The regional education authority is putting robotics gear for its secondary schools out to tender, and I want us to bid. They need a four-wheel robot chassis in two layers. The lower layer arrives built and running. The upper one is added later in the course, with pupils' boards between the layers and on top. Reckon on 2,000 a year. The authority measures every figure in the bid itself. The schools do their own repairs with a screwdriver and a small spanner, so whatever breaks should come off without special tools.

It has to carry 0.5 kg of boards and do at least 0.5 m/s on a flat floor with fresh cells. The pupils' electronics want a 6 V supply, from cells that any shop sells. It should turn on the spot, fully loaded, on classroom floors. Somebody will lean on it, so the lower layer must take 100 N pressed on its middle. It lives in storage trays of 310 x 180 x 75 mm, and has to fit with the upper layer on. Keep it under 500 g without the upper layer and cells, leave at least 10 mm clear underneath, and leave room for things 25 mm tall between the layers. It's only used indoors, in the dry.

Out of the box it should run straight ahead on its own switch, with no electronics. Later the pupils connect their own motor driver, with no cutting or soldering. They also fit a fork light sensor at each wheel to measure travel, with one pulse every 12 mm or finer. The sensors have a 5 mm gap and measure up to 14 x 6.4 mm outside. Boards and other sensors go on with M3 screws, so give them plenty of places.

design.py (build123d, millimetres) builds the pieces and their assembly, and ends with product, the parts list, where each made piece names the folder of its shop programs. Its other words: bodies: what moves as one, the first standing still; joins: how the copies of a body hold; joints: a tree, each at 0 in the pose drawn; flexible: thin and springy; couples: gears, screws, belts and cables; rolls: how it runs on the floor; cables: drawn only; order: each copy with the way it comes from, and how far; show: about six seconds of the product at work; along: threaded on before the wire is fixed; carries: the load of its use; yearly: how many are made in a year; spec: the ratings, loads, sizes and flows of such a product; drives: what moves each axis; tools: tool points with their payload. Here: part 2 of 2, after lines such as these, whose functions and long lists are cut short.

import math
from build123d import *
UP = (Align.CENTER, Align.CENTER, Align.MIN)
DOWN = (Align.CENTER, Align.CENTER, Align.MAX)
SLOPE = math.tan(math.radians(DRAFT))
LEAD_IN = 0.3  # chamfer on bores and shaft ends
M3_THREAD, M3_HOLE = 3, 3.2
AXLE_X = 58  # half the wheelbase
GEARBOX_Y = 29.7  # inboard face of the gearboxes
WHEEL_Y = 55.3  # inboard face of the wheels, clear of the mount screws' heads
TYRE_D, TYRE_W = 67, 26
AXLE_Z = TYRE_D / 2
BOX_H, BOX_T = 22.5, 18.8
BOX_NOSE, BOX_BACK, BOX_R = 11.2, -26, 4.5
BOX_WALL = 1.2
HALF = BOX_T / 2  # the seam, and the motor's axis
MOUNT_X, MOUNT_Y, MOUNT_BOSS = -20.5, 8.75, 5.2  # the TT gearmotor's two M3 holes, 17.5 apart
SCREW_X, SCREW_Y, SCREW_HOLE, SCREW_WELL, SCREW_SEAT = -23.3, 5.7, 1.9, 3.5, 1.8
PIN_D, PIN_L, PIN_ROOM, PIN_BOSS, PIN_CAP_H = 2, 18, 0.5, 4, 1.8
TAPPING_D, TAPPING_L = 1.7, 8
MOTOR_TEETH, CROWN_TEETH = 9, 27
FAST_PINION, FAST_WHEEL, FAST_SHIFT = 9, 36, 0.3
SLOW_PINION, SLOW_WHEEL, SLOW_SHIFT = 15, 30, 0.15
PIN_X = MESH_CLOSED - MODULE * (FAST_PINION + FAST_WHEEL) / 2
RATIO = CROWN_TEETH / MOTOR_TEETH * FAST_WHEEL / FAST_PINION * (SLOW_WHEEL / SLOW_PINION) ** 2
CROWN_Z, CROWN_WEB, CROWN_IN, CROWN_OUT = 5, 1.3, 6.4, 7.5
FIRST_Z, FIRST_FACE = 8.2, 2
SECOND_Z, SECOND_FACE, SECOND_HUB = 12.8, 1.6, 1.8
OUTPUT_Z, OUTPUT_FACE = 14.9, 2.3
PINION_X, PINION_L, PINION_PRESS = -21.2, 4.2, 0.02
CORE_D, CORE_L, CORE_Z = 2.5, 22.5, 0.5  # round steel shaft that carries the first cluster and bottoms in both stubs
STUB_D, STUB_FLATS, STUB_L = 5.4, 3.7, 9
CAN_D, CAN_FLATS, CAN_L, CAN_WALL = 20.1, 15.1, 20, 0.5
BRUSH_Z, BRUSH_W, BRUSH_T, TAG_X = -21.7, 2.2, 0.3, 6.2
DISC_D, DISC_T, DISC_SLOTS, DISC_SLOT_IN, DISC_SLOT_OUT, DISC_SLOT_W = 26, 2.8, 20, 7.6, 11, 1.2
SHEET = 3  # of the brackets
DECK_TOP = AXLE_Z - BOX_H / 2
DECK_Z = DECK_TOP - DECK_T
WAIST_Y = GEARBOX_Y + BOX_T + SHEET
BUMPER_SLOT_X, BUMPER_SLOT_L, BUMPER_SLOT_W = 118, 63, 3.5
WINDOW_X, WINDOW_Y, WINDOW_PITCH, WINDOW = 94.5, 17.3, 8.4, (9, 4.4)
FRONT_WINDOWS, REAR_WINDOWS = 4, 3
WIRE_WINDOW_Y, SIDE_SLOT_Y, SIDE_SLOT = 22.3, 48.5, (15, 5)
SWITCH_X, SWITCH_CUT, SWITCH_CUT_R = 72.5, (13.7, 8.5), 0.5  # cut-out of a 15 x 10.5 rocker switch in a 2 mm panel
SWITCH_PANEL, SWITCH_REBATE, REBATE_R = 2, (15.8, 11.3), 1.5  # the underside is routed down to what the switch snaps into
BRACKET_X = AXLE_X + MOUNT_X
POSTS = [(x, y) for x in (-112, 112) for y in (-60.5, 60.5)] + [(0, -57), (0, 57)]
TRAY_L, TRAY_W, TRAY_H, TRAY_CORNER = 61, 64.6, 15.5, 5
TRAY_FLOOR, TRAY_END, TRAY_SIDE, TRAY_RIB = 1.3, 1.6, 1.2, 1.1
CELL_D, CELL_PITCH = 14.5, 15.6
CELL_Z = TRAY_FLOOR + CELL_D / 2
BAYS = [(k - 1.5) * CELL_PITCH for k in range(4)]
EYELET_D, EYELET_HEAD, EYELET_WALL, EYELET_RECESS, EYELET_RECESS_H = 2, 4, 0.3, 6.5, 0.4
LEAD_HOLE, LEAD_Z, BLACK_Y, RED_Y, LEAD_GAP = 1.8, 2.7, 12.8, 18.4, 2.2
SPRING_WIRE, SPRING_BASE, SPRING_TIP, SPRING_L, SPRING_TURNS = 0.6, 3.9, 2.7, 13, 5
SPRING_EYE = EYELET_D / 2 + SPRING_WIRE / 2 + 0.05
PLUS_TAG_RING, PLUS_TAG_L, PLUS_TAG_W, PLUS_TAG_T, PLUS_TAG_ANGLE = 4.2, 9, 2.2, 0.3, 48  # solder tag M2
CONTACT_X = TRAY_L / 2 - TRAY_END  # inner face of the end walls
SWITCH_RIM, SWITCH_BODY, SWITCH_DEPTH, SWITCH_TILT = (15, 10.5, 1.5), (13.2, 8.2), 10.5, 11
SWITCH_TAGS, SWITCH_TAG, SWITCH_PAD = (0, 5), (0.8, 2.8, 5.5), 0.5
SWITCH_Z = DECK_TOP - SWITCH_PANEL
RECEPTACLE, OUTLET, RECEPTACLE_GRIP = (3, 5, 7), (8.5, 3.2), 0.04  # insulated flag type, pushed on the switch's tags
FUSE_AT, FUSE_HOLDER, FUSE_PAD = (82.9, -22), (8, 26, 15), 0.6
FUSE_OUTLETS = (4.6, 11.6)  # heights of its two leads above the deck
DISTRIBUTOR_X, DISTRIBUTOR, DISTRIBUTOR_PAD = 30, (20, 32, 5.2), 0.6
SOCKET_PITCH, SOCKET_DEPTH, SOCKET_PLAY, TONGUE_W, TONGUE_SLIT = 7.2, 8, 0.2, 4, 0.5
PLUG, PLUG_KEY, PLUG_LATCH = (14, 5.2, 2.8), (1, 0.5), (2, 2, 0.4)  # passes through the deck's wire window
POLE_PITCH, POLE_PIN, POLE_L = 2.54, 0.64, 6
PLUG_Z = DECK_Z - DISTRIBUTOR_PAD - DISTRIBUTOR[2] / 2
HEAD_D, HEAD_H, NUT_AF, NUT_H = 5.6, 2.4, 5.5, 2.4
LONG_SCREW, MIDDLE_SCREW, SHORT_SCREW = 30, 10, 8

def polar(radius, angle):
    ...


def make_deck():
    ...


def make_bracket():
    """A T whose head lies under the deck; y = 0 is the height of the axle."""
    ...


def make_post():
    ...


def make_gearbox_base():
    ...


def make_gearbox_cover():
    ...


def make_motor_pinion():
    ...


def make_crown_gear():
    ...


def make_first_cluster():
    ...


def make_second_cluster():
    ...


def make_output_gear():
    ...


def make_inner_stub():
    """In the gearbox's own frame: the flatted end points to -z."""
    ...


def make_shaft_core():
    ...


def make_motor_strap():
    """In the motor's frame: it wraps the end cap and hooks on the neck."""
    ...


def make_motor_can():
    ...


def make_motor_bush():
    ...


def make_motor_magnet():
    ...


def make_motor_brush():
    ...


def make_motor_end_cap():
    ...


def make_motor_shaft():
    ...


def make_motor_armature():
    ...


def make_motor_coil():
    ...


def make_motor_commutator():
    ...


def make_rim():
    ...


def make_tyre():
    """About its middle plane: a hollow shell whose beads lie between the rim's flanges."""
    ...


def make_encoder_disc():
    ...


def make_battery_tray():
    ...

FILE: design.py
def contact_spring(eye, hand):
    """A conical coil along z whose wire starts in an eye at x = eye, under an eyelet's head."""
    lift, step = SPRING_WIRE / 2, 20
    points = [Vector(*polar(SPRING_EYE, a), lift) + Vector(eye, 0) for a in range(-210, 71 if eye else 91, step)]
    if eye:  # the link to the next bay
        x, y, _ = points[-1]
        points += [Vector(x * k / 20, SPRING_BASE - (SPRING_BASE - y) * (k / 20) ** 2, lift) for k in range(19, 0, -1)]
    else:
        points += [Vector(*polar(SPRING_EYE + (SPRING_BASE - SPRING_EYE) * a / 360, 90 + a), lift) for a in range(30, 360, 30)]
    sweep_angle = 360 * SPRING_TURNS
    for a in range(0, sweep_angle + 1, step):
        rise = min(max((a - 90) / (sweep_angle - 270), 0), 1)
        points.append(Vector(*polar(SPRING_BASE + (SPRING_TIP - SPRING_BASE) * a / sweep_angle, 90 + a), lift + (SPRING_L - SPRING_WIRE) * rise))
    curve = Edge.make_spline([Vector(p.X, hand * p.Y, p.Z) for p in points])
    wire = Wire([curve.trim(k / 8, (k + 1) / 8) for k in range(8)])
    with BuildPart() as spring:
        with BuildSketch(Plane(wire @ 0, z_dir=wire % 0)):
            Circle(SPRING_WIRE / 2)
        sweep(path=wire)
    return spring.part


def make_rear_spring():
    return contact_spring(CELL_PITCH, 1)


def make_front_spring():
    return contact_spring(CELL_PITCH, -1)


def make_end_spring():
    return contact_spring(0, 1)


def make_plus_tag():
    with BuildPart() as tag:
        with BuildSketch():
            Circle(PLUS_TAG_RING / 2)
            eye = (PLUS_TAG_L - PLUS_TAG_W / 2, 0)
            SlotCenterPoint((eye[0] / 2, 0), eye, PLUS_TAG_W)
            Circle(EYELET_D / 2 + 0.1, mode=Mode.SUBTRACT)
            with Locations(eye):
                Circle(0.5, mode=Mode.SUBTRACT)
        extrude(amount=PLUS_TAG_T)
    return tag.part


def set_eyelet(grip):
    """As set: z = 0 is the end wall's inner face, and its head is the cell's plus contact."""
    bore, shank, head, back = EYELET_D / 2 - EYELET_WALL, EYELET_D / 2, EYELET_HEAD / 2, EYELET_RECESS_H - TRAY_END + CELL_Z * SLOPE
    with BuildPart() as eyelet:
        with BuildSketch(Plane.XZ):
            Polygon((bore, back - EYELET_WALL), (head - 0.3, back - EYELET_WALL), (head - 0.3, back), (shank, back), (shank, grip), (head, grip),
                    (head - 0.2, grip + 0.4), (bore, grip + 0.5), align=None)
        revolve(axis=Axis.Z)
    return eyelet.part


def make_eyelet():
    return set_eyelet(SPRING_WIRE)


def make_tag_eyelet():
    return set_eyelet(PLUS_TAG_T)


def plug_section(play=0):
    """Seen from its nose: a rib beside the plus pole lets it in one way only."""
    _, width, height = PLUG
    with BuildSketch() as sketch:
        Rectangle(width + play, height + play)
        with Locations((POLE_PITCH / 2, height / 2)):
            Rectangle(PLUG_KEY[0] + play, 2 * PLUG_KEY[1] + play)
    return sketch.sketch


def make_plug():
    """Its nose on x = 0, its leads toward -x, plus at +y."""
    length, _, height = PLUG
    latch_l, latch_w, latch_h = PLUG_LATCH
    with BuildPart() as plug:
        with BuildSketch(Plane.YZ):
            add(plug_section())
        extrude(amount=-length)
        chamfer(plug.faces().sort_by(Axis.X)[-1].edges(), LEAD_IN)
        with BuildSketch(Plane.XZ):  # a ramp each way, so that a pull takes it out
            with Locations((-SOCKET_DEPTH / 2, -height / 2)):
                Polygon((latch_l / 2, 0), (-latch_l / 2, 0), (latch_h - latch_l / 2, -latch_h - SOCKET_PLAY / 2), align=None)
        extrude(amount=latch_w / 2, both=True)
        with GridLocations(1, POLE_PITCH, 1, 2):
            Box(POLE_L + 1, POLE_PIN, POLE_PIN, align=(Align.MAX, Align.CENTER, Align.CENTER), mode=Mode.SUBTRACT)
    return plug.part


def socket_places():
    """The floors of the distributor's sockets: four for the motors, then the supply's and a spare one."""
    floor = DISTRIBUTOR[0] / 2 - SOCKET_DEPTH
    return [Pos(-floor, (k - 1.5) * SOCKET_PITCH) for k in range(4)] + [Pos(floor, (k - 0.5) * SOCKET_PITCH) * Rot(0, 0, 180) for k in range(2)]


def make_distributor():
    """About the level of its sockets, with its adhesive pad on top."""
    length, width, height = DISTRIBUTOR
    with BuildPart() as socket:
        with Locations((-SOCKET_DEPTH, 0)):  # the flared mouth
            Box(2 * LEAD_IN, PLUG[1] + SOCKET_PLAY + 2 * LEAD_IN, PLUG[2] + SOCKET_PLAY + 2 * LEAD_IN)
        chamfer(socket.faces().sort_by(Axis.X)[-1].edges(), LEAD_IN)
        with BuildSketch(Plane.YZ):
            add(plug_section(SOCKET_PLAY))
        extrude(amount=-SOCKET_DEPTH)
        with Locations((-SOCKET_DEPTH / 2, 0)):  # the latch's window, in a tongue that springs between two slits
            Box(PLUG_LATCH[0], PLUG_LATCH[1] + SOCKET_PLAY, height, align=DOWN)
            with GridLocations(1, TONGUE_W + TONGUE_SLIT, 1, 2):
                Box(SOCKET_DEPTH, TONGUE_SLIT, height, align=DOWN)
        with GridLocations(1, POLE_PITCH, 1, 2):
            Box(POLE_L, POLE_PIN, POLE_PIN, align=(Align.MAX, Align.CENTER, Align.CENTER), mode=Mode.SUBTRACT)
    with BuildPart() as distributor:
        Box(length, width, height)
        fillet(distributor.edges().filter_by(Axis.Z), 1)
        with Locations((0, 0, height / 2)):
            Box(length - 2, width - 2, DISTRIBUTOR_PAD, align=UP)
        with Locations(*socket_places()):
            add(socket.part, mode=Mode.SUBTRACT)
    return distributor.part


def make_switch_housing():
    """The rim seats on z = 0, and the body and tags point to -z."""
    length, width = SWITCH_BODY
    with BuildPart() as housing:
        Box(*SWITCH_RIM, align=UP)
        fillet(housing.edges().filter_by(Axis.Z), 1)
        chamfer(housing.faces().sort_by(Axis.Z)[-1].edges(), 0.5)
        Box(length, width, SWITCH_DEPTH, align=DOWN)
        with BuildSketch(Plane.XZ):  # snap wedges, as they sit behind the panel
            Polygon((length / 2, -SWITCH_PANEL), (SWITCH_CUT[0] / 2 + 0.1, -SWITCH_PANEL), (length / 2 + 0.7, -SWITCH_PANEL - 0.4), (length / 2, -0.65 * SWITCH_DEPTH), align=None)
            mirror(about=Plane.YZ)
        extrude(amount=width / 4, both=True)
        with Locations((0, 0, -4)):  # well for the rocker
            Box(length - 2, width - 1.4, SWITCH_DEPTH, align=UP, mode=Mode.SUBTRACT)
        with Locations(Location((0, 0, SWITCH_RIM[2] / 2), (90, 0, 0))):
            Cylinder(0.65, width - 0.5, mode=Mode.SUBTRACT)
        with Locations(*[(x, 0, -SWITCH_DEPTH) for x in (-SWITCH_TAGS[1], *SWITCH_TAGS)]):
            Box(1.6, width / 2, SWITCH_PAD, align=DOWN)
        with Locations(*[(x, 0, -SWITCH_DEPTH - SWITCH_PAD) for x in SWITCH_TAGS]):
            add(make_switch_tag(), mode=Mode.SUBTRACT)
    return housing.part


def make_switch_tag():
    with BuildPart() as tag:
        Box(*SWITCH_TAG, align=DOWN)
        fillet(tag.edges().filter_by(Axis.X).group_by(Axis.Z)[0], 0.8)
        Box(*SWITCH_TAG[:2], 2, align=UP)
        with Locations((0, 0, 2)):  # the contact, behind the housing's floor
            Box(SWITCH_TAG[0], SWITCH_TAG[1] + 2, 2, align=UP)
        with Locations(Location((0, 0, 1.4 - SWITCH_TAG[2]), (0, 90, 0))):
            Cylinder(0.5, 1, mode=Mode.SUBTRACT)
    return tag.part


def make_switch_rocker():
    """About its pivot."""
    radius, top = SWITCH_BODY[0] / 2 - 1.15, SWITCH_RIM[2] / 2 + 0.3
    rise = radius * math.tan(math.radians(SWITCH_TILT))
    with BuildPart() as rocker:
        with BuildSketch(Plane.XZ):
            Circle(radius)
            Polygon((0, top), (-radius, top + rise), (-radius, -2), (radius, -2), (radius, top + rise), align=None, mode=Mode.INTERSECT)
        extrude(amount=SWITCH_CUT[1] / 2 - 1, both=True)
        Cylinder(0.6, SWITCH_CUT[1] - 0.9, rotation=(90, 0, 0))
    return rocker.part


def make_receptacle():
    """As pushed on an upright tag whose foot is at z = 0; its lead leaves toward +y."""
    with BuildPart() as receptacle:
        Box(*RECEPTACLE, align=UP)
        with Locations((0, 0, RECEPTACLE[2])):
            Box(RECEPTACLE[0], *OUTLET, align=(Align.CENTER, Align.MIN, Align.MAX))
        Box(SWITCH_TAG[0] - RECEPTACLE_GRIP, SWITCH_TAG[1] + 0.2, SWITCH_TAG[2] + 0.3, align=UP, mode=Mode.SUBTRACT)
    return receptacle.part


def make_fuse_holder():
    """On its adhesive pad: both leads leave toward +y, and the fuse comes out toward -y."""
    with BuildPart() as holder:
        with Locations((0, 0, FUSE_PAD)):
            Box(*FUSE_HOLDER, align=UP)
        fillet(holder.edges().filter_by(Axis.Y), 1)
        Box(FUSE_HOLDER[0] - 3, FUSE_HOLDER[1] - 2, FUSE_PAD, align=UP)
    return holder.part


# ---------------------------------------------------------------- standard parts


def pan_screw(diameter, length, head, height, point):
    with BuildPart() as screw:
        Cylinder(head / 2, height, align=UP)
        fillet(screw.edges().group_by(Axis.Z)[-1], 0.55 * height)
        with BuildSketch(Plane.XZ):
            Polygon((0, 0), (0, -length), (point[0] / 2, -length), (diameter / 2, point[1] - length), (diameter / 2, 0), align=None)
        revolve(axis=Axis.Z)
        with BuildSketch(Plane.XZ) as wing:
            Polygon((-0.29 * head, height), (-0.08 * head, 0.3 * height), (0.08 * head, 0.3 * height), (0.29 * head, height), align=None)
        extrude(amount=0.06 * head, both=True, mode=Mode.SUBTRACT)
        with BuildSketch(Plane.YZ):
            add(wing.sketch_local)
        extrude(amount=0.06 * head, both=True, mode=Mode.SUBTRACT)
    return screw.part


def make_long_screw():
    return pan_screw(M3_THREAD, LONG_SCREW, HEAD_D, HEAD_H, (2.3, 0.35))


def make_middle_screw():
    return pan_screw(M3_THREAD, MIDDLE_SCREW, HEAD_D, HEAD_H, (2.3, 0.35))


def make_short_screw():
    return pan_screw(M3_THREAD, SHORT_SCREW, HEAD_D, HEAD_H, (2.3, 0.35))


def make_gearbox_screw():
    return pan_screw(TAPPING_D, TAPPING_L, 3.2, 1.4, (0.3, 1.4))


def make_nut():
    with BuildPart() as nut:
        Cylinder(NUT_AF / 2 + 0.6, NUT_H, align=UP)
        chamfer(nut.edges().filter_by(GeomType.CIRCLE), 0.55)
        with BuildSketch():
            RegularPolygon(NUT_AF / 2, 6, major_radius=False)
            Circle(M3_THREAD / 2, mode=Mode.SUBTRACT)
        extrude(amount=NUT_H, mode=Mode.INTERSECT)
    return nut.part


def make_gear_pin():
    with BuildPart() as pin:
        Cylinder(PIN_D / 2, PIN_L, align=UP)
        chamfer(pin.edges().filter_by(GeomType.CIRCLE), LEAD_IN)
    return pin.part


# ---------------------------------------------------------------- places

# Each drive by its end (x) and side (y); the holder's end is the rear
DRIVES = {"front left": (-1, -1), "front right": (-1, 1), "rear right": (1, 1), "rear left": (1, -1)}
GEARBOXES = [Plane((end * AXLE_X, side * GEARBOX_Y, AXLE_Z), x_dir=(end, 0, 0), z_dir=(0, side, 0)).location for end, side in DRIVES.values()]
MOTORS = [box * Plane((BOX_BACK, 0, HALF), x_dir=(0, 1, 0), z_dir=(1, 0, 0)).location for box in GEARBOXES]
WHEELS = [box * Pos(0, 0, WHEEL_Y - GEARBOX_Y) for box in GEARBOXES]
BRACKETS = [Plane((end * BRACKET_X, y + SHEET / 2, AXLE_Z), x_dir=(1, 0, 0), z_dir=(0, -1, 0)).location
            for end, side in DRIVES.values() for y in (side * (GEARBOX_Y - SHEET / 2), side * (WAIST_Y - SHEET / 2))]
MOUNTS = [box * Pos(MOUNT_X, y) for box in GEARBOXES for y in (MOUNT_Y, -MOUNT_Y)]
TRAY = Pos(BUMPER_SLOT_X, 0, DECK_TOP)
TRAY_SCREWS = [Pos(BUMPER_SLOT_X, y) for y in (-CELL_PITCH, CELL_PITCH)]
SWITCH = Pos(SWITCH_X, 0, SWITCH_Z) * Rot(180, 0, 0)
RECEPTACLES = [Pos(SWITCH_X + x, 0, SWITCH_Z + SWITCH_DEPTH + SWITCH_PAD) for x in SWITCH_TAGS]
FUSE = Pos(*FUSE_AT, DECK_TOP)
SOCKETS = [Pos(DISTRIBUTOR_X, 0, PLUG_Z) * at for at in socket_places()]
PLUGS = [SOCKETS[k] for k in (0, 3, 2, 1, 4)]  # those of the four drives, then the supply's


def contact(end, bay):
    """On the inner face of an end wall, z along the cell and x toward the near side."""
    return TRAY * Plane((end * (CONTACT_X + CELL_Z * SLOPE), BAYS[bay], CELL_Z), x_dir=(0, -1, 0), z_dir=(-end, 0, 0)).location


if __name__ == "__main__":
    bracket, post, nut, eyelet = make_bracket(), make_post(), make_nut(), make_eyelet()
    base, cover, strap, pin = make_gearbox_base(), make_gearbox_cover(), make_motor_strap(), make_gear_pin()
    pinion, crown, first, second = make_motor_pinion(), make_crown_gear(), make_first_cluster(), make_second_cluster()
    output, inner, core = make_output_gear(), make_inner_stub(), make_shaft_core()
    can, bush, magnet, cap, brush = make_motor_can(), make_motor_bush(), make_motor_magnet(), make_motor_end_cap(), make_motor_brush()
    shaft, armature, coil, commutator = make_motor_shaft(), make_motor_armature(), make_motor_coil(), make_motor_commutator()
    rim, tyre, disc = make_rim(), make_tyre(), make_encoder_disc()
    long_screw, middle_screw, short_screw, gearbox_screw = make_long_screw(), make_middle_screw(), make_short_screw(), make_gearbox_screw()
    rear_spring, switch_tag, plug, receptacle = make_rear_spring(), make_switch_tag(), make_plug(), make_receptacle()
    assembly = Compound(children=[
        Pos(0, 0, DECK_Z) * make_deck(),  # Deck-1
        *[at * bracket for at in BRACKETS],  # Bracket
        *[at * Pos(0, 0, BOX_T + SHEET) * long_screw for at in MOUNTS],  # Mount screw
        *[at * Pos(0, 0, -SHEET - NUT_H) * Rot(0, 0, 90) * nut for at in MOUNTS],  # Mount nut
        *[Pos(x, y, DECK_TOP) * post for x, y in POSTS],  # Post
        *[Pos(x, y, DECK_Z) * Rot(180, 0, 0) * short_screw for x, y in POSTS],  # Post screw
        *[at * base for at in GEARBOXES],  # Gearbox base
        *[at * Pos(0, 0, BOX_T) * Rot(180, 0, 0) * cover for at in GEARBOXES],  # Gearbox cover
        *[at * Pos(SCREW_X, y, HALF + SCREW_SEAT) * gearbox_screw for at in GEARBOXES for y in (SCREW_Y, -SCREW_Y)],  # Gearbox screw
        *[at * Pos(PIN_X, 0, BOX_WALL) * pin for at in GEARBOXES],  # Gear pin
        *[at * Pos(PIN_X, 0, CROWN_Z) * Rot(0, 0, 180) * crown for at in GEARBOXES],  # Crown gear
        *[at * Pos(0, 0, FIRST_Z) * first for at in GEARBOXES],  # First cluster
        *[at * Pos(PIN_X, 0, SECOND_Z) * Rot(0, 0, 180) * second for at in GEARBOXES],  # Second cluster
        *[at * Pos(0, 0, OUTPUT_Z) * output for at in GEARBOXES],  # Output gear
        *[at * Pos(0, 0, CORE_Z) * core for at in GEARBOXES],  # Shaft core
        *[at * inner for at in GEARBOXES],  # Inner stub
        *[at * Pos(0, 0, DISC_T - STUB_L) * Rot(180, 0, 0) * disc for at in GEARBOXES],  # Encoder disc
        *[at * Pos(0, 0, PINION_X - BOX_BACK) * Rot(0, 0, 90) * pinion for at in MOTORS],  # Motor pinion
        *[at * strap for at in MOTORS],  # Motor strap
        *[at * can for at in MOTORS],  # Motor can
        *[at * cap for at in MOTORS],  # Motor end cap
        *[at * bush for at in MOTORS],  # Motor bush
        *[at * Rot(0, 0, turn) * magnet for at in MOTORS for turn in (0, 180)],  # Motor magnet
        *[at * Pos(0, 0, BRUSH_Z) * Rot(0, turn, 0) * brush for at in MOTORS for turn in (0, 180)],  # Motor brush
        *[at * shaft for at in MOTORS],  # Motor shaft
        *[at * armature for at in MOTORS],  # Motor armature
        *[at * Rot(0, 0, turn) * coil for at in MOTORS for turn in (0, 120, 240)],  # Motor coil
        *[at * commutator for at in MOTORS],  # Motor commutator
        *[at * rim for at in WHEELS],  # Rim
        *[at * Pos(0, 0, TYRE_W / 2) * Rot(0, 0, 90 * end) * tyre for at, (end, side) in zip(WHEELS, DRIVES.values())],  # Tyre
        TRAY * make_battery_tray(),  # Battery tray-1
        *[at * Pos(0, 0, DECK_TOP + TRAY_FLOOR) * middle_screw for at in TRAY_SCREWS],  # Tray screw
        *[at * Pos(0, 0, DECK_Z - NUT_H) * nut for at in TRAY_SCREWS],  # Tray nut
        *[contact(1, bay) * rear_spring for bay in (1, 3)],  # Rear spring
        contact(-1, 2) * make_front_spring(),  # Front spring-1
        contact(-1, 0) * make_end_spring(),  # End spring-1
        contact(-1, 3) * Rot(0, 0, PLUS_TAG_ANGLE) * make_plus_tag(),  # Plus tag-1
        *[contact(end, bay) * eyelet for end, bay in ((1, 0), (1, 2), (-1, 1), (-1, 0))],  # Eyelet
        contact(-1, 3) * make_tag_eyelet(),  # Tag eyelet-1
        Pos(DISTRIBUTOR_X, 0, PLUG_Z) * make_distributor(),  # Distributor-1
        *[at * plug for at in PLUGS],  # Plug
        *[at * receptacle for at in RECEPTACLES],  # Receptacle
        FUSE * make_fuse_holder(),  # Fuse holder-1
        SWITCH * make_switch_housing(),  # Switch housing-1
        *[SWITCH * Pos(x, 0, -SWITCH_DEPTH - SWITCH_PAD) * switch_tag for x in SWITCH_TAGS],  # Switch tag
        SWITCH * Pos(0, 0, SWITCH_RIM[2] / 2) * Rot(0, -SWITCH_TILT, 0) * make_switch_rocker(),  # Switch rocker-1
    ])


# ---------------------------------------------------------------- product


def copies(name, drive, each=1):
    """The copies of a piece that belong to that drive, counted from 1."""
    return [f"{name}-{(drive - 1) * each + k + 1}" for k in range(each)]


def spot(frame, *xyz):
    return list((frame * Pos(*xyz)).position)


def way(frame, *xyz):
    return list((frame * Pos(*xyz)).position - frame.position)


GEARMOTOR = f"TT gearmotor with necked case and size 130 motor, 1:{RATIO:g}, 6 V, 200 rpm, 1.1 A stalled, double shaft"
HOLDER = "battery holder 4 x AA, open, with 250 mm leads, 6 V"
ROCKER = "mini rocker switch KCD11, 15 x 10.5, for panels to 2 mm, 1-pole, 3 A"
STATOR = {"Motor can": 1, "Motor end cap": 1, "Motor bush": 1, "Motor magnet": 2, "Motor brush": 2}
ROTOR = {"Motor shaft": 1, "Motor armature": 1, "Motor coil": 3, "Motor commutator": 1}
GEARBOX = {"Gearbox base": 1, "Gearbox cover": 1, "Gearbox screw": 2, "Gear pin": 1, "Motor strap": 1, "Motor pinion": 1, "Crown gear": 1,
           "First cluster": 1, "Second cluster": 1, "Output gear": 1, "Shaft core": 1, "Inner stub": 1}
HOLDER_PARTS = {"Battery tray": 1, "Rear spring": 2, "Front spring": 1, "End spring": 1, "Plus tag": 1, "Eyelet": 4, "Tag eyelet": 1}
PAYLOAD_X = -22  # the buyer's boards stand ahead of the middle, where they balance the cells
WHEEL_RPM, STALL_TORQUE = 200, 0.078  # at 6 V, N m
ACROSS = [0, 1, 0]

bodies, joints, couples, drives, joins, order = {"frame": ["Deck-1"]}, [], [], [], [], []
for n, (name, (end, side)) in enumerate(DRIVES.items(), 1):
    box, motor = GEARBOXES[n - 1], MOTORS[n - 1]
    outward, inward = [0, side, 0], [0, -side, 0]
    gearmotor = [c for piece, each in (GEARBOX | STATOR | ROTOR).items() for c in copies(piece, n, each)]
    rotor = [c for piece, each in ROTOR.items() for c in copies(piece, n, each)]
    train = [  # body, its copies, a point of its axis, and the axis
        (f"{name} wheel", [f"{piece}-{n}" for piece in ("Output gear", "Shaft core", "Inner stub", "Encoder disc", "Rim", "Tyre")], spot(box, 0, 0, HALF), ACROSS),
        (f"{name} second cluster", [f"Second cluster-{n}"], spot(box, PIN_X, 0, SECOND_Z), ACROSS),
        (f"{name} first cluster", [f"First cluster-{n}"], spot(box, 0, 0, FIRST_Z), ACROSS),
        (f"{name} crown gear", [f"Crown gear-{n}"], spot(box, PIN_X, 0, CROWN_Z), ACROSS),
        (f"{name} rotor", [f"Motor pinion-{n}", *rotor], spot(motor, 0, 0, 0), [end * side, 0, 0]),
    ]
    for body, members, at, axis in train:
        bodies[body] = members
        joints.append({"name": body, "type": "hinge", "on": "frame", "moves": body, "at": at, "axis": axis})
    steps = (SLOW_WHEEL / SLOW_PINION, SLOW_WHEEL / SLOW_PINION, FAST_WHEEL / FAST_PINION, CROWN_TEETH / MOTOR_TEETH)
    for slow, fast, step in zip(train, train[1:], steps):
        couples.append({"follows": fast[0], "drive": slow[0], "ratio": -step, "between": [fast[1][0], slow[1][0]]})
    drives.append({"joint": f"{name} wheel", "by": [f"Motor can-{n}", f"Motor shaft-{n}"], "rated": STALL_TORQUE / 4, "peak": STALL_TORQUE, "speed": WHEEL_RPM * 6, "brake": False})
    joins += [[f"{a}-{n}", f"{b}-{n}", how] for a, b, how in (
        ("Encoder disc", "Inner stub", "press"), ("Rim", "Output gear", "press"),
        ("Tyre", "Rim", "press"))]  # the tyre is stretched on, and its beads lie between the flanges
    order += [
        {"group": f"{name} gearmotor", "steps": [{"put": gearmotor}, {"put": [f"Encoder disc-{n}"], "from": inward, "travel": 10}]},
        {"group": f"{name} wheel", "steps": [{"put": [f"Rim-{n}"]}, {"put": [f"Tyre-{n}"], "from": outward, "travel": 35}]},
    ]

order += [{"put": ["Deck-1"]}]
for n, (name, (end, side)) in enumerate(DRIVES.items(), 1):
    inner_bracket, outer_bracket = copies("Bracket", n, 2)
    lower_first = sorted(range(2 * n - 1, 2 * n + 1), key=lambda k: MOUNTS[k - 1].position.Z)  # the lower nut drops into its pocket from above
    order += [
        {"put": [inner_bracket], "from": [0, 0, -1], "travel": 35},
        {"put": [f"@{name} gearmotor"], "from": [0, 0, 1], "travel": 35},
        {"put": [outer_bracket], "from": [0, side, 0], "travel": 15},
    ]
    for k in lower_first:
        order += [{"put": [f"Mount nut-{k}"], "from": [0, 0, 1], "travel": 30}, {"put": [f"Mount screw-{k}"], "from": [0, side, 0], "travel": 35}]
order += [
    {"put": ["Switch housing-1", "Switch tag-1", "Switch tag-2", "Switch rocker-1"], "from": [0, 0, -1], "travel": 20},
    {"put": copies("Post", 1, len(POSTS)), "from": [0, 0, 1], "travel": 20},
    {"put": copies("Post screw", 1, len(POSTS)), "from": [0, 0, -1], "travel": 12},
    {"put": [c for piece, each in HOLDER_PARTS.items() for c in copies(piece, 1, each)], "from": [0, 0, 1], "travel": 25},
    {"put": copies("Tray screw", 1, 2), "from": [0, 0, 1], "travel": 25},
    {"put": copies("Tray nut", 1, 2), "from": [0, 0, -1], "travel": 10},
    {"put": ["Fuse holder-1"], "from": [0, 0, 1], "travel": 25},
    {"put": copies("Receptacle", 1, len(SWITCH_TAGS)), "from": [0, 0, 1], "travel": 12},
    {"put": ["Distributor-1"], "from": [0, 0, -1], "travel": 10},
    {"put": copies("Plug", 1, len(DRIVES)), "from": [-1, 0, 0], "travel": 10},
    {"put": [f"Plug-{len(PLUGS)}"], "from": [1, 0, 0], "travel": 10},
    *[{"put": [f"@{name} wheel"], "from": [0, side, 0], "travel": 30} for name, (end, side) in DRIVES.items()],
]

# Each gearmotor gets its leads and plug at the bench, and the plug goes down through the wire window as the gearmotor is set on the deck.
# The holder gets its fuse holder, receptacles and the supply's plug at the bench, and that plug goes down through the rear window before the holder is set;
# wires have no step of their own

bodies["rocker"] = ["Switch rocker-1"]
joints.append({"name": "switch", "type": "hinge", "on": "frame", "moves": "rocker", "at": spot(SWITCH, 0, 0, SWITCH_RIM[2] / 2), "axis": way(SWITCH, 0, 1, 0),
               "range": [0, 2 * SWITCH_TILT], "holds_by": ["Switch rocker-1", "Switch housing-1"]})
joins += [["Switch housing-1", "Deck-1", "snap"], *[[plug, "Distributor-1", "snap"] for plug in copies("Plug", 1, len(PLUGS))]]
joins += [[piece, "Deck-1", "glue"] for piece in ("Distributor-1", "Fuse holder-1")]  # by their own adhesive pads, where the deck's paper is peeled
joins += [[f"Receptacle-{k + 1}", f"Switch tag-{k + 1}", "press"] for k in range(len(SWITCH_TAGS))]

# Supply: one rail, 6 V from four alkaline AA cells, which the buyer puts in the holder. It gives 0.65 A running light, 1.6 A at the drives' rated torque,
# and 2.9 A with all four motors stalled, when cells and leads (0.7 ohm) let it sag to 4 V. Switch, plugs and distributor bear 3 A. A 3 A fuse guards the leads; the motors have none.
# One motor reaches its peak torque at a full 6 V; all four at once get 0.047 N m each, which turns the laden chassis on the spot on smooth floors, and in arcs on others.
# Stop: the holder's red lead (24 AWG) goes through the fuse to the switch, which cuts all drives; a red wire from there and the holder's black lead end in the supply's plug.
# Motors: each has two leads (26 AWG, 1.1 A stalled) and a keyed plug of its own, and shares no wire with another or with the holder.
# Red is the lower tag of a rear motor and the upper tag of a front motor, so like poles roll all wheels one way.
# Driver: the kit has none, and no brakes or sensors. With all five plugs in the distributor it runs straight ahead on the switch. To steer and reverse, the buyer
# moves the four motor plugs to the outputs of his H-bridges, and feeds these and his controller from the freed sockets, by a lead that lies loose in the box and is not modelled; nothing is cut or unsoldered.
LEAD_D, WIRE_D = 1.4, 1.2
UNDER = DECK_Z - 4.5  # wires run under the deck at this height
LOOP_X, LOOP_Y, LOOP_PITCH, LOOP_R = -20, 34, 1.6, 6  # slack of the motors' leads, which lets them reach a driver on either deck
TRAY_FRONT = BUMPER_SLOT_X - TRAY_L / 2
PASS_Y = WINDOW_Y + (REAR_WINDOWS - 1) * WINDOW_PITCH + 0.2  # both wires of the supply's plug pass the deck here, in the window beside the holder
LEAD_LEVEL = DECK_TOP + LEAD_Z


def cable(diameter, colour, points):
    """A wire through these points; at each it follows the arc through its neighbours."""
    points = [Vector(p) for p in points]
    legs = [(b - a) / (b - a).length ** 2 for a, b in zip(points, points[1:])]
    ways = [(a + b).normalized() for a, b in zip(legs[:1] + legs, legs + legs[-1:])]
    return {"d": diameter, "finish": f"{colour} pvc", "through": [["frame", list(p), list(w)] for p, w in zip(points, ways)]}


def into_plug(plug, pole):
    """The last stretch of a wire, to a plug's plus (1) or minus (-1) pole."""
    return [spot(PLUGS[plug], -PLUG[0] - back, pole * POLE_PITCH / 2, 0) for back in (3, 0)]


def motor_tag(end, side, level):
    """A motor's upper (1) or lower (-1) solder tag."""
    return end * (AXLE_X + BOX_BACK + BRUSH_Z), side * (GEARBOX_Y + HALF - CAN_FLATS / 2), AXLE_Z + level * TAG_X


def motor_lead(drive, end, side, pole):
    """From a motor's tag down through the wire window, and in a flat loop under the deck to its plug."""
    level = -end * pole
    run = into_plug(drive, pole)
    x, y = 2 * end - side * pole, WIRE_WINDOW_Y - 0.9 * level  # four wires lie side by side in each window, 2 apart
    tag_x, _, tag_z = motor_tag(end, side, level)
    if level > 0:
        above = [(tag_x - end * 1.2, y + 6, tag_z - 0.8), ((tag_x + 2 * x) / 3, y + 1.5, tag_z - 5.5), (x, y, DECK_TOP + 4)]
    else:
        above = [(tag_x - end * 1.5, y + 5.4, tag_z + 0.5), ((tag_x + 3 * x) / 4, y + 1.6, tag_z - 1)]
    below = [(x, y, DECK_Z + 1.5), (x, y + 1.3, UNDER + 1.6)]
    nest = LOOP_PITCH * (x + 3) / 2
    front, outer, lane = LOOP_X - nest + LOOP_R, LOOP_Y + nest - LOOP_R, side * run[0][1] + LOOP_R
    bends = [(x - LOOP_R, outer), (front, outer), (front, lane)]
    loop = [Vector(*centre, UNDER) + polar(LOOP_R, 90 * k + turn) for k, centre in enumerate(bends) for turn in (0, 45, 90)]
    path = [(px, side * py, pz) for px, py, pz in above + below + loop]
    return cable(WIRE_D, "red" if pole > 0 else "black", [motor_tag(end, side, level), *path, *run])


def toward_y(part, y, z):
    """The first stretch of a wire that leaves a part toward +y."""
    return [spot(part, 0, y + out, z) for out in (0, 3)]


TAG_LEADS = [toward_y(at, OUTLET[0], RECEPTACLE[2] - OUTLET[1] / 2) for at in RECEPTACLES]
FUSE_LEADS = [toward_y(FUSE, FUSE_HOLDER[1] / 2, z) for z in FUSE_OUTLETS]

cables = [
    cable(LEAD_D, "red", [(TRAY_FRONT + TRAY_END, RED_Y, LEAD_LEVEL), (TRAY_FRONT - 0.5, RED_Y, LEAD_LEVEL), (TRAY_FRONT - 2, RED_Y, LEAD_LEVEL), (82.6, 17, 26), (81.1, 13.6, 27.2),
                          (81.7, 4, 27.6), *FUSE_LEADS[0][::-1]]),
    cable(LEAD_D, "red", [*FUSE_LEADS[1], (84.6, 4, 34.4), (85.5, 11.5, 35.2), (84.3, 14.3, 35.7), (81.5, 15.5, 36.1), (78.7, 14.3, 36.5), *TAG_LEADS[1][::-1]]),
    cable(LEAD_D, "red", [*TAG_LEADS[0], (75, 21, 35.8), (81, 30, 34), (88.5, 35, 31.5), (94.5, 34.8, 27.8), (97, PASS_Y, DECK_TOP), (97, PASS_Y, DECK_Z), (95.6, 32.4, UNDER + 1),
                          (91, 27, UNDER), (67.5, 7.6, UNDER), (57.5, -2.6, UNDER + 0.6), *into_plug(-1, 1)]),
    cable(LEAD_D, "black", [(TRAY_FRONT + 2.4, BAYS[0], DECK_TOP + 4.2), (TRAY_FRONT + 2.7, -CELL_PITCH - 2, LEAD_LEVEL), (TRAY_FRONT + 2.7, -8, LEAD_LEVEL), (TRAY_FRONT + 2.7, 0, LEAD_LEVEL),
                            (TRAY_FRONT + 5.8, 5.5, LEAD_LEVEL - 0.3), (TRAY_FRONT + 6.2, 10, LEAD_LEVEL - 0.3), (TRAY_FRONT + 2, BLACK_Y - 0.1, LEAD_LEVEL), (TRAY_FRONT - 1, BLACK_Y, LEAD_LEVEL),
                            (82.8, 13.6, 24.2), (79.8, 16.6, 23.8), (79, 22, 23.8), (80.6, 28.6, 24.2), (84, 33.2, 24.8), (88, 35, 25.4), (92, 34.6, 25.2), (94, PASS_Y, DECK_TOP),
                            (94, PASS_Y, DECK_Z), (92.5, 33, UNDER + 1), (88, 28.5, UNDER), (66, 9, UNDER), (56, -0.5, UNDER + 0.6), *into_plug(-1, -1)]),
    *[motor_lead(k, end, side, pole) for k, (end, side) in enumerate(DRIVES.values()) for pole in (1, -1)],
]

PAPERED = "#b5805c plastic"  # clear acrylic with its brown protective paper on
YELLOW = "#d6cb4e plastic"
GEAR = {"bought": GEARMOTOR, "finish": "white plastic"}
CONTACT = {"bought": HOLDER, "material": "spring steel, nickel plated", "finish": "nickel", "grams": 0.3, "flexible": True}
EYELET = {"bought": HOLDER, "material": "brass", "finish": "brass", "grams": 0.08}
product = {
    "name": "Four-wheel robot chassis",
    "yearly": 2000,
    "pieces": {
        "Deck": {"folder": "deck", "material": "acrylic", "finish": PAPERED},
        "Bracket": {"folder": "bracket", "material": "acrylic", "finish": PAPERED},
        "Post": {"folder": "post", "material": "brass C360", "finish": "brass"},
        "Encoder disc": {"folder": "encoder_disc", "material": "ABS", "finish": "black plastic"},
        "Rim": {"folder": "rim", "material": "ABS", "finish": "#d9ab08 plastic"},
        "Tyre": {"folder": "tyre", "material": "rubber NR", "finish": "black rubber"},
        # The gearmotor comes closed and greased, as one unit of 29 g
        "Gearbox base": {"bought": GEARMOTOR, "material": "ABS", "finish": YELLOW, "grams": 3},
        "Gearbox cover": {"bought": GEARMOTOR, "material": "ABS", "finish": YELLOW, "grams": 3},
        "Gearbox screw": {"bought": GEARMOTOR, "material": "steel", "finish": "zinc steel", "grams": 0.2},
        "Gear pin": {"bought": GEARMOTOR, "material": "steel", "finish": "steel", "grams": 0.45},
        "Motor strap": {"bought": GEARMOTOR, "material": "TPU", "finish": "clear", "grams": 0.5},
        "Motor pinion": {**GEAR, "material": "acetal (POM)", "grams": 0.1},
        "Crown gear": {**GEAR, "material": "PA6", "grams": 0.35},
        "First cluster": {**GEAR, "material": "acetal (POM)", "grams": 0.9},
        "Second cluster": {**GEAR, "material": "PA6", "grams": 0.5},
        "Output gear": {**GEAR, "material": "acetal (POM)", "grams": 0.7},
        "Inner stub": {**GEAR, "material": "acetal (POM)", "grams": 0.45},
        "Shaft core": {"bought": GEARMOTOR, "material": "steel", "finish": "steel", "grams": 0.75},
        "Motor can": {"bought": GEARMOTOR, "material": "steel", "finish": "zinc steel", "grams": 5},
        "Motor end cap": {"bought": GEARMOTOR, "material": "nylon", "finish": "black plastic", "grams": 1.1},
        "Motor bush": {"bought": GEARMOTOR, "material": "sintered bronze", "finish": "bronze", "grams": 0.25},
        "Motor magnet": {"bought": GEARMOTOR, "material": "ferrite", "finish": "dark grey paint", "grams": 2.2},
        "Motor brush": {"bought": GEARMOTOR, "material": "phosphor bronze", "finish": "copper", "grams": 0.08, "flexible": True},
        "Motor shaft": {"bought": GEARMOTOR, "material": "steel", "finish": "steel", "grams": 0.9},
        "Motor armature": {"bought": GEARMOTOR, "material": "electrical steel", "finish": "steel", "grams": 3.6},
        "Motor coil": {"bought": GEARMOTOR, "material": "copper", "finish": "copper", "grams": 0.55},
        "Motor commutator": {"bought": GEARMOTOR, "material": "copper", "finish": "copper", "grams": 0.25},
        "Switch housing": {"bought": ROCKER, "material": "pa66", "finish": "black plastic", "grams": 1.3},
        "Switch tag": {"bought": ROCKER, "material": "brass", "finish": "tinned", "grams": 0.15},
        "Switch rocker": {"bought": ROCKER, "material": "pa66", "finish": "black plastic", "grams": 0.5},
        "Battery tray": {"bought": HOLDER, "material": "PP", "finish": "black plastic", "grams": 9.5},
        "Rear spring": CONTACT,
        "Front spring": CONTACT,
        "End spring": CONTACT,
        "Plus tag": {"bought": HOLDER, "material": "brass", "finish": "tinned", "grams": 0.06},
        "Eyelet": EYELET,
        "Tag eyelet": EYELET,
        "Distributor": {"bought": "DC distributor, 6 keyed 2-pole sockets in parallel, 2.54 mm, 3 A, self-adhesive", "material": "pa66", "finish": "black plastic", "grams": 4},
        "Plug": {"bought": "keyed crimp plug, 2 poles, 2.54 mm, 3 A", "material": "pa66", "finish": "black plastic", "grams": 0.35},
        "Receptacle": {"bought": "flag receptacle 2.8 x 0.8, insulated", "material": "pa66", "finish": "white plastic", "grams": 0.4},
        "Fuse holder": {"bought": "in-line holder for mini blade fuses, self-adhesive, with 3 A fuse", "material": "pa66", "finish": "black plastic", "grams": 5},
        # All M3 screws have a polyamide locking patch (DIN 267-28), since liquid thread lock crazes acrylic; they are listed plain
        "Mount screw": {"bought": f"ISO7045 M3x{LONG_SCREW}"},
        "Post screw": {"bought": f"ISO7045 M3x{SHORT_SCREW}"},
        "Tray screw": {"bought": f"ISO7045 M3x{MIDDLE_SCREW}"},
        "Mount nut": {"bought": "ISO4032 M3"},
        "Tray nut": {"bought": "ISO4032 M3"},
    },
    "bodies": bodies,
    "joins": joins,
    "joints": joints,
    "couples": couples,
    "drives": drives,
    "tools": [{"on": "Deck-1", "at": [PAYLOAD_X, 0, DECK_TOP], "payload_kg": 0.5}],
    "rolls": {"along": [-1, 0, 0], "wheels": [[f"{name} wheel", f"Tyre-{n}"] for n, name in enumerate(DRIVES, 1)]},
    "cables": cables,
    "order": order,
    "show": [
        {"move": {"switch": 2 * SWITCH_TILT}, "seconds": 0.5},
        {"move": {"roll": 360}, "seconds": 5},
        {"move": {"switch": 0}, "seconds": 0.5},
    ],
    "carries": [{"on": ["Deck-1"], "newtons": 7}],  # the second deck, four cells and 0.5 kg of the buyer's boards
    "spec": {
        "grams": 455,  # an estimate: the sum of the kit's parts, without the second deck and cells
        "volts": 6,
        "loads": [{"on": "Deck-1", "newtons": 100, "way": [0, 0, -1], "at": [0, 10, DECK_TOP]}],  # a hand's push, or 2.5 kg on each wheel
    },
}
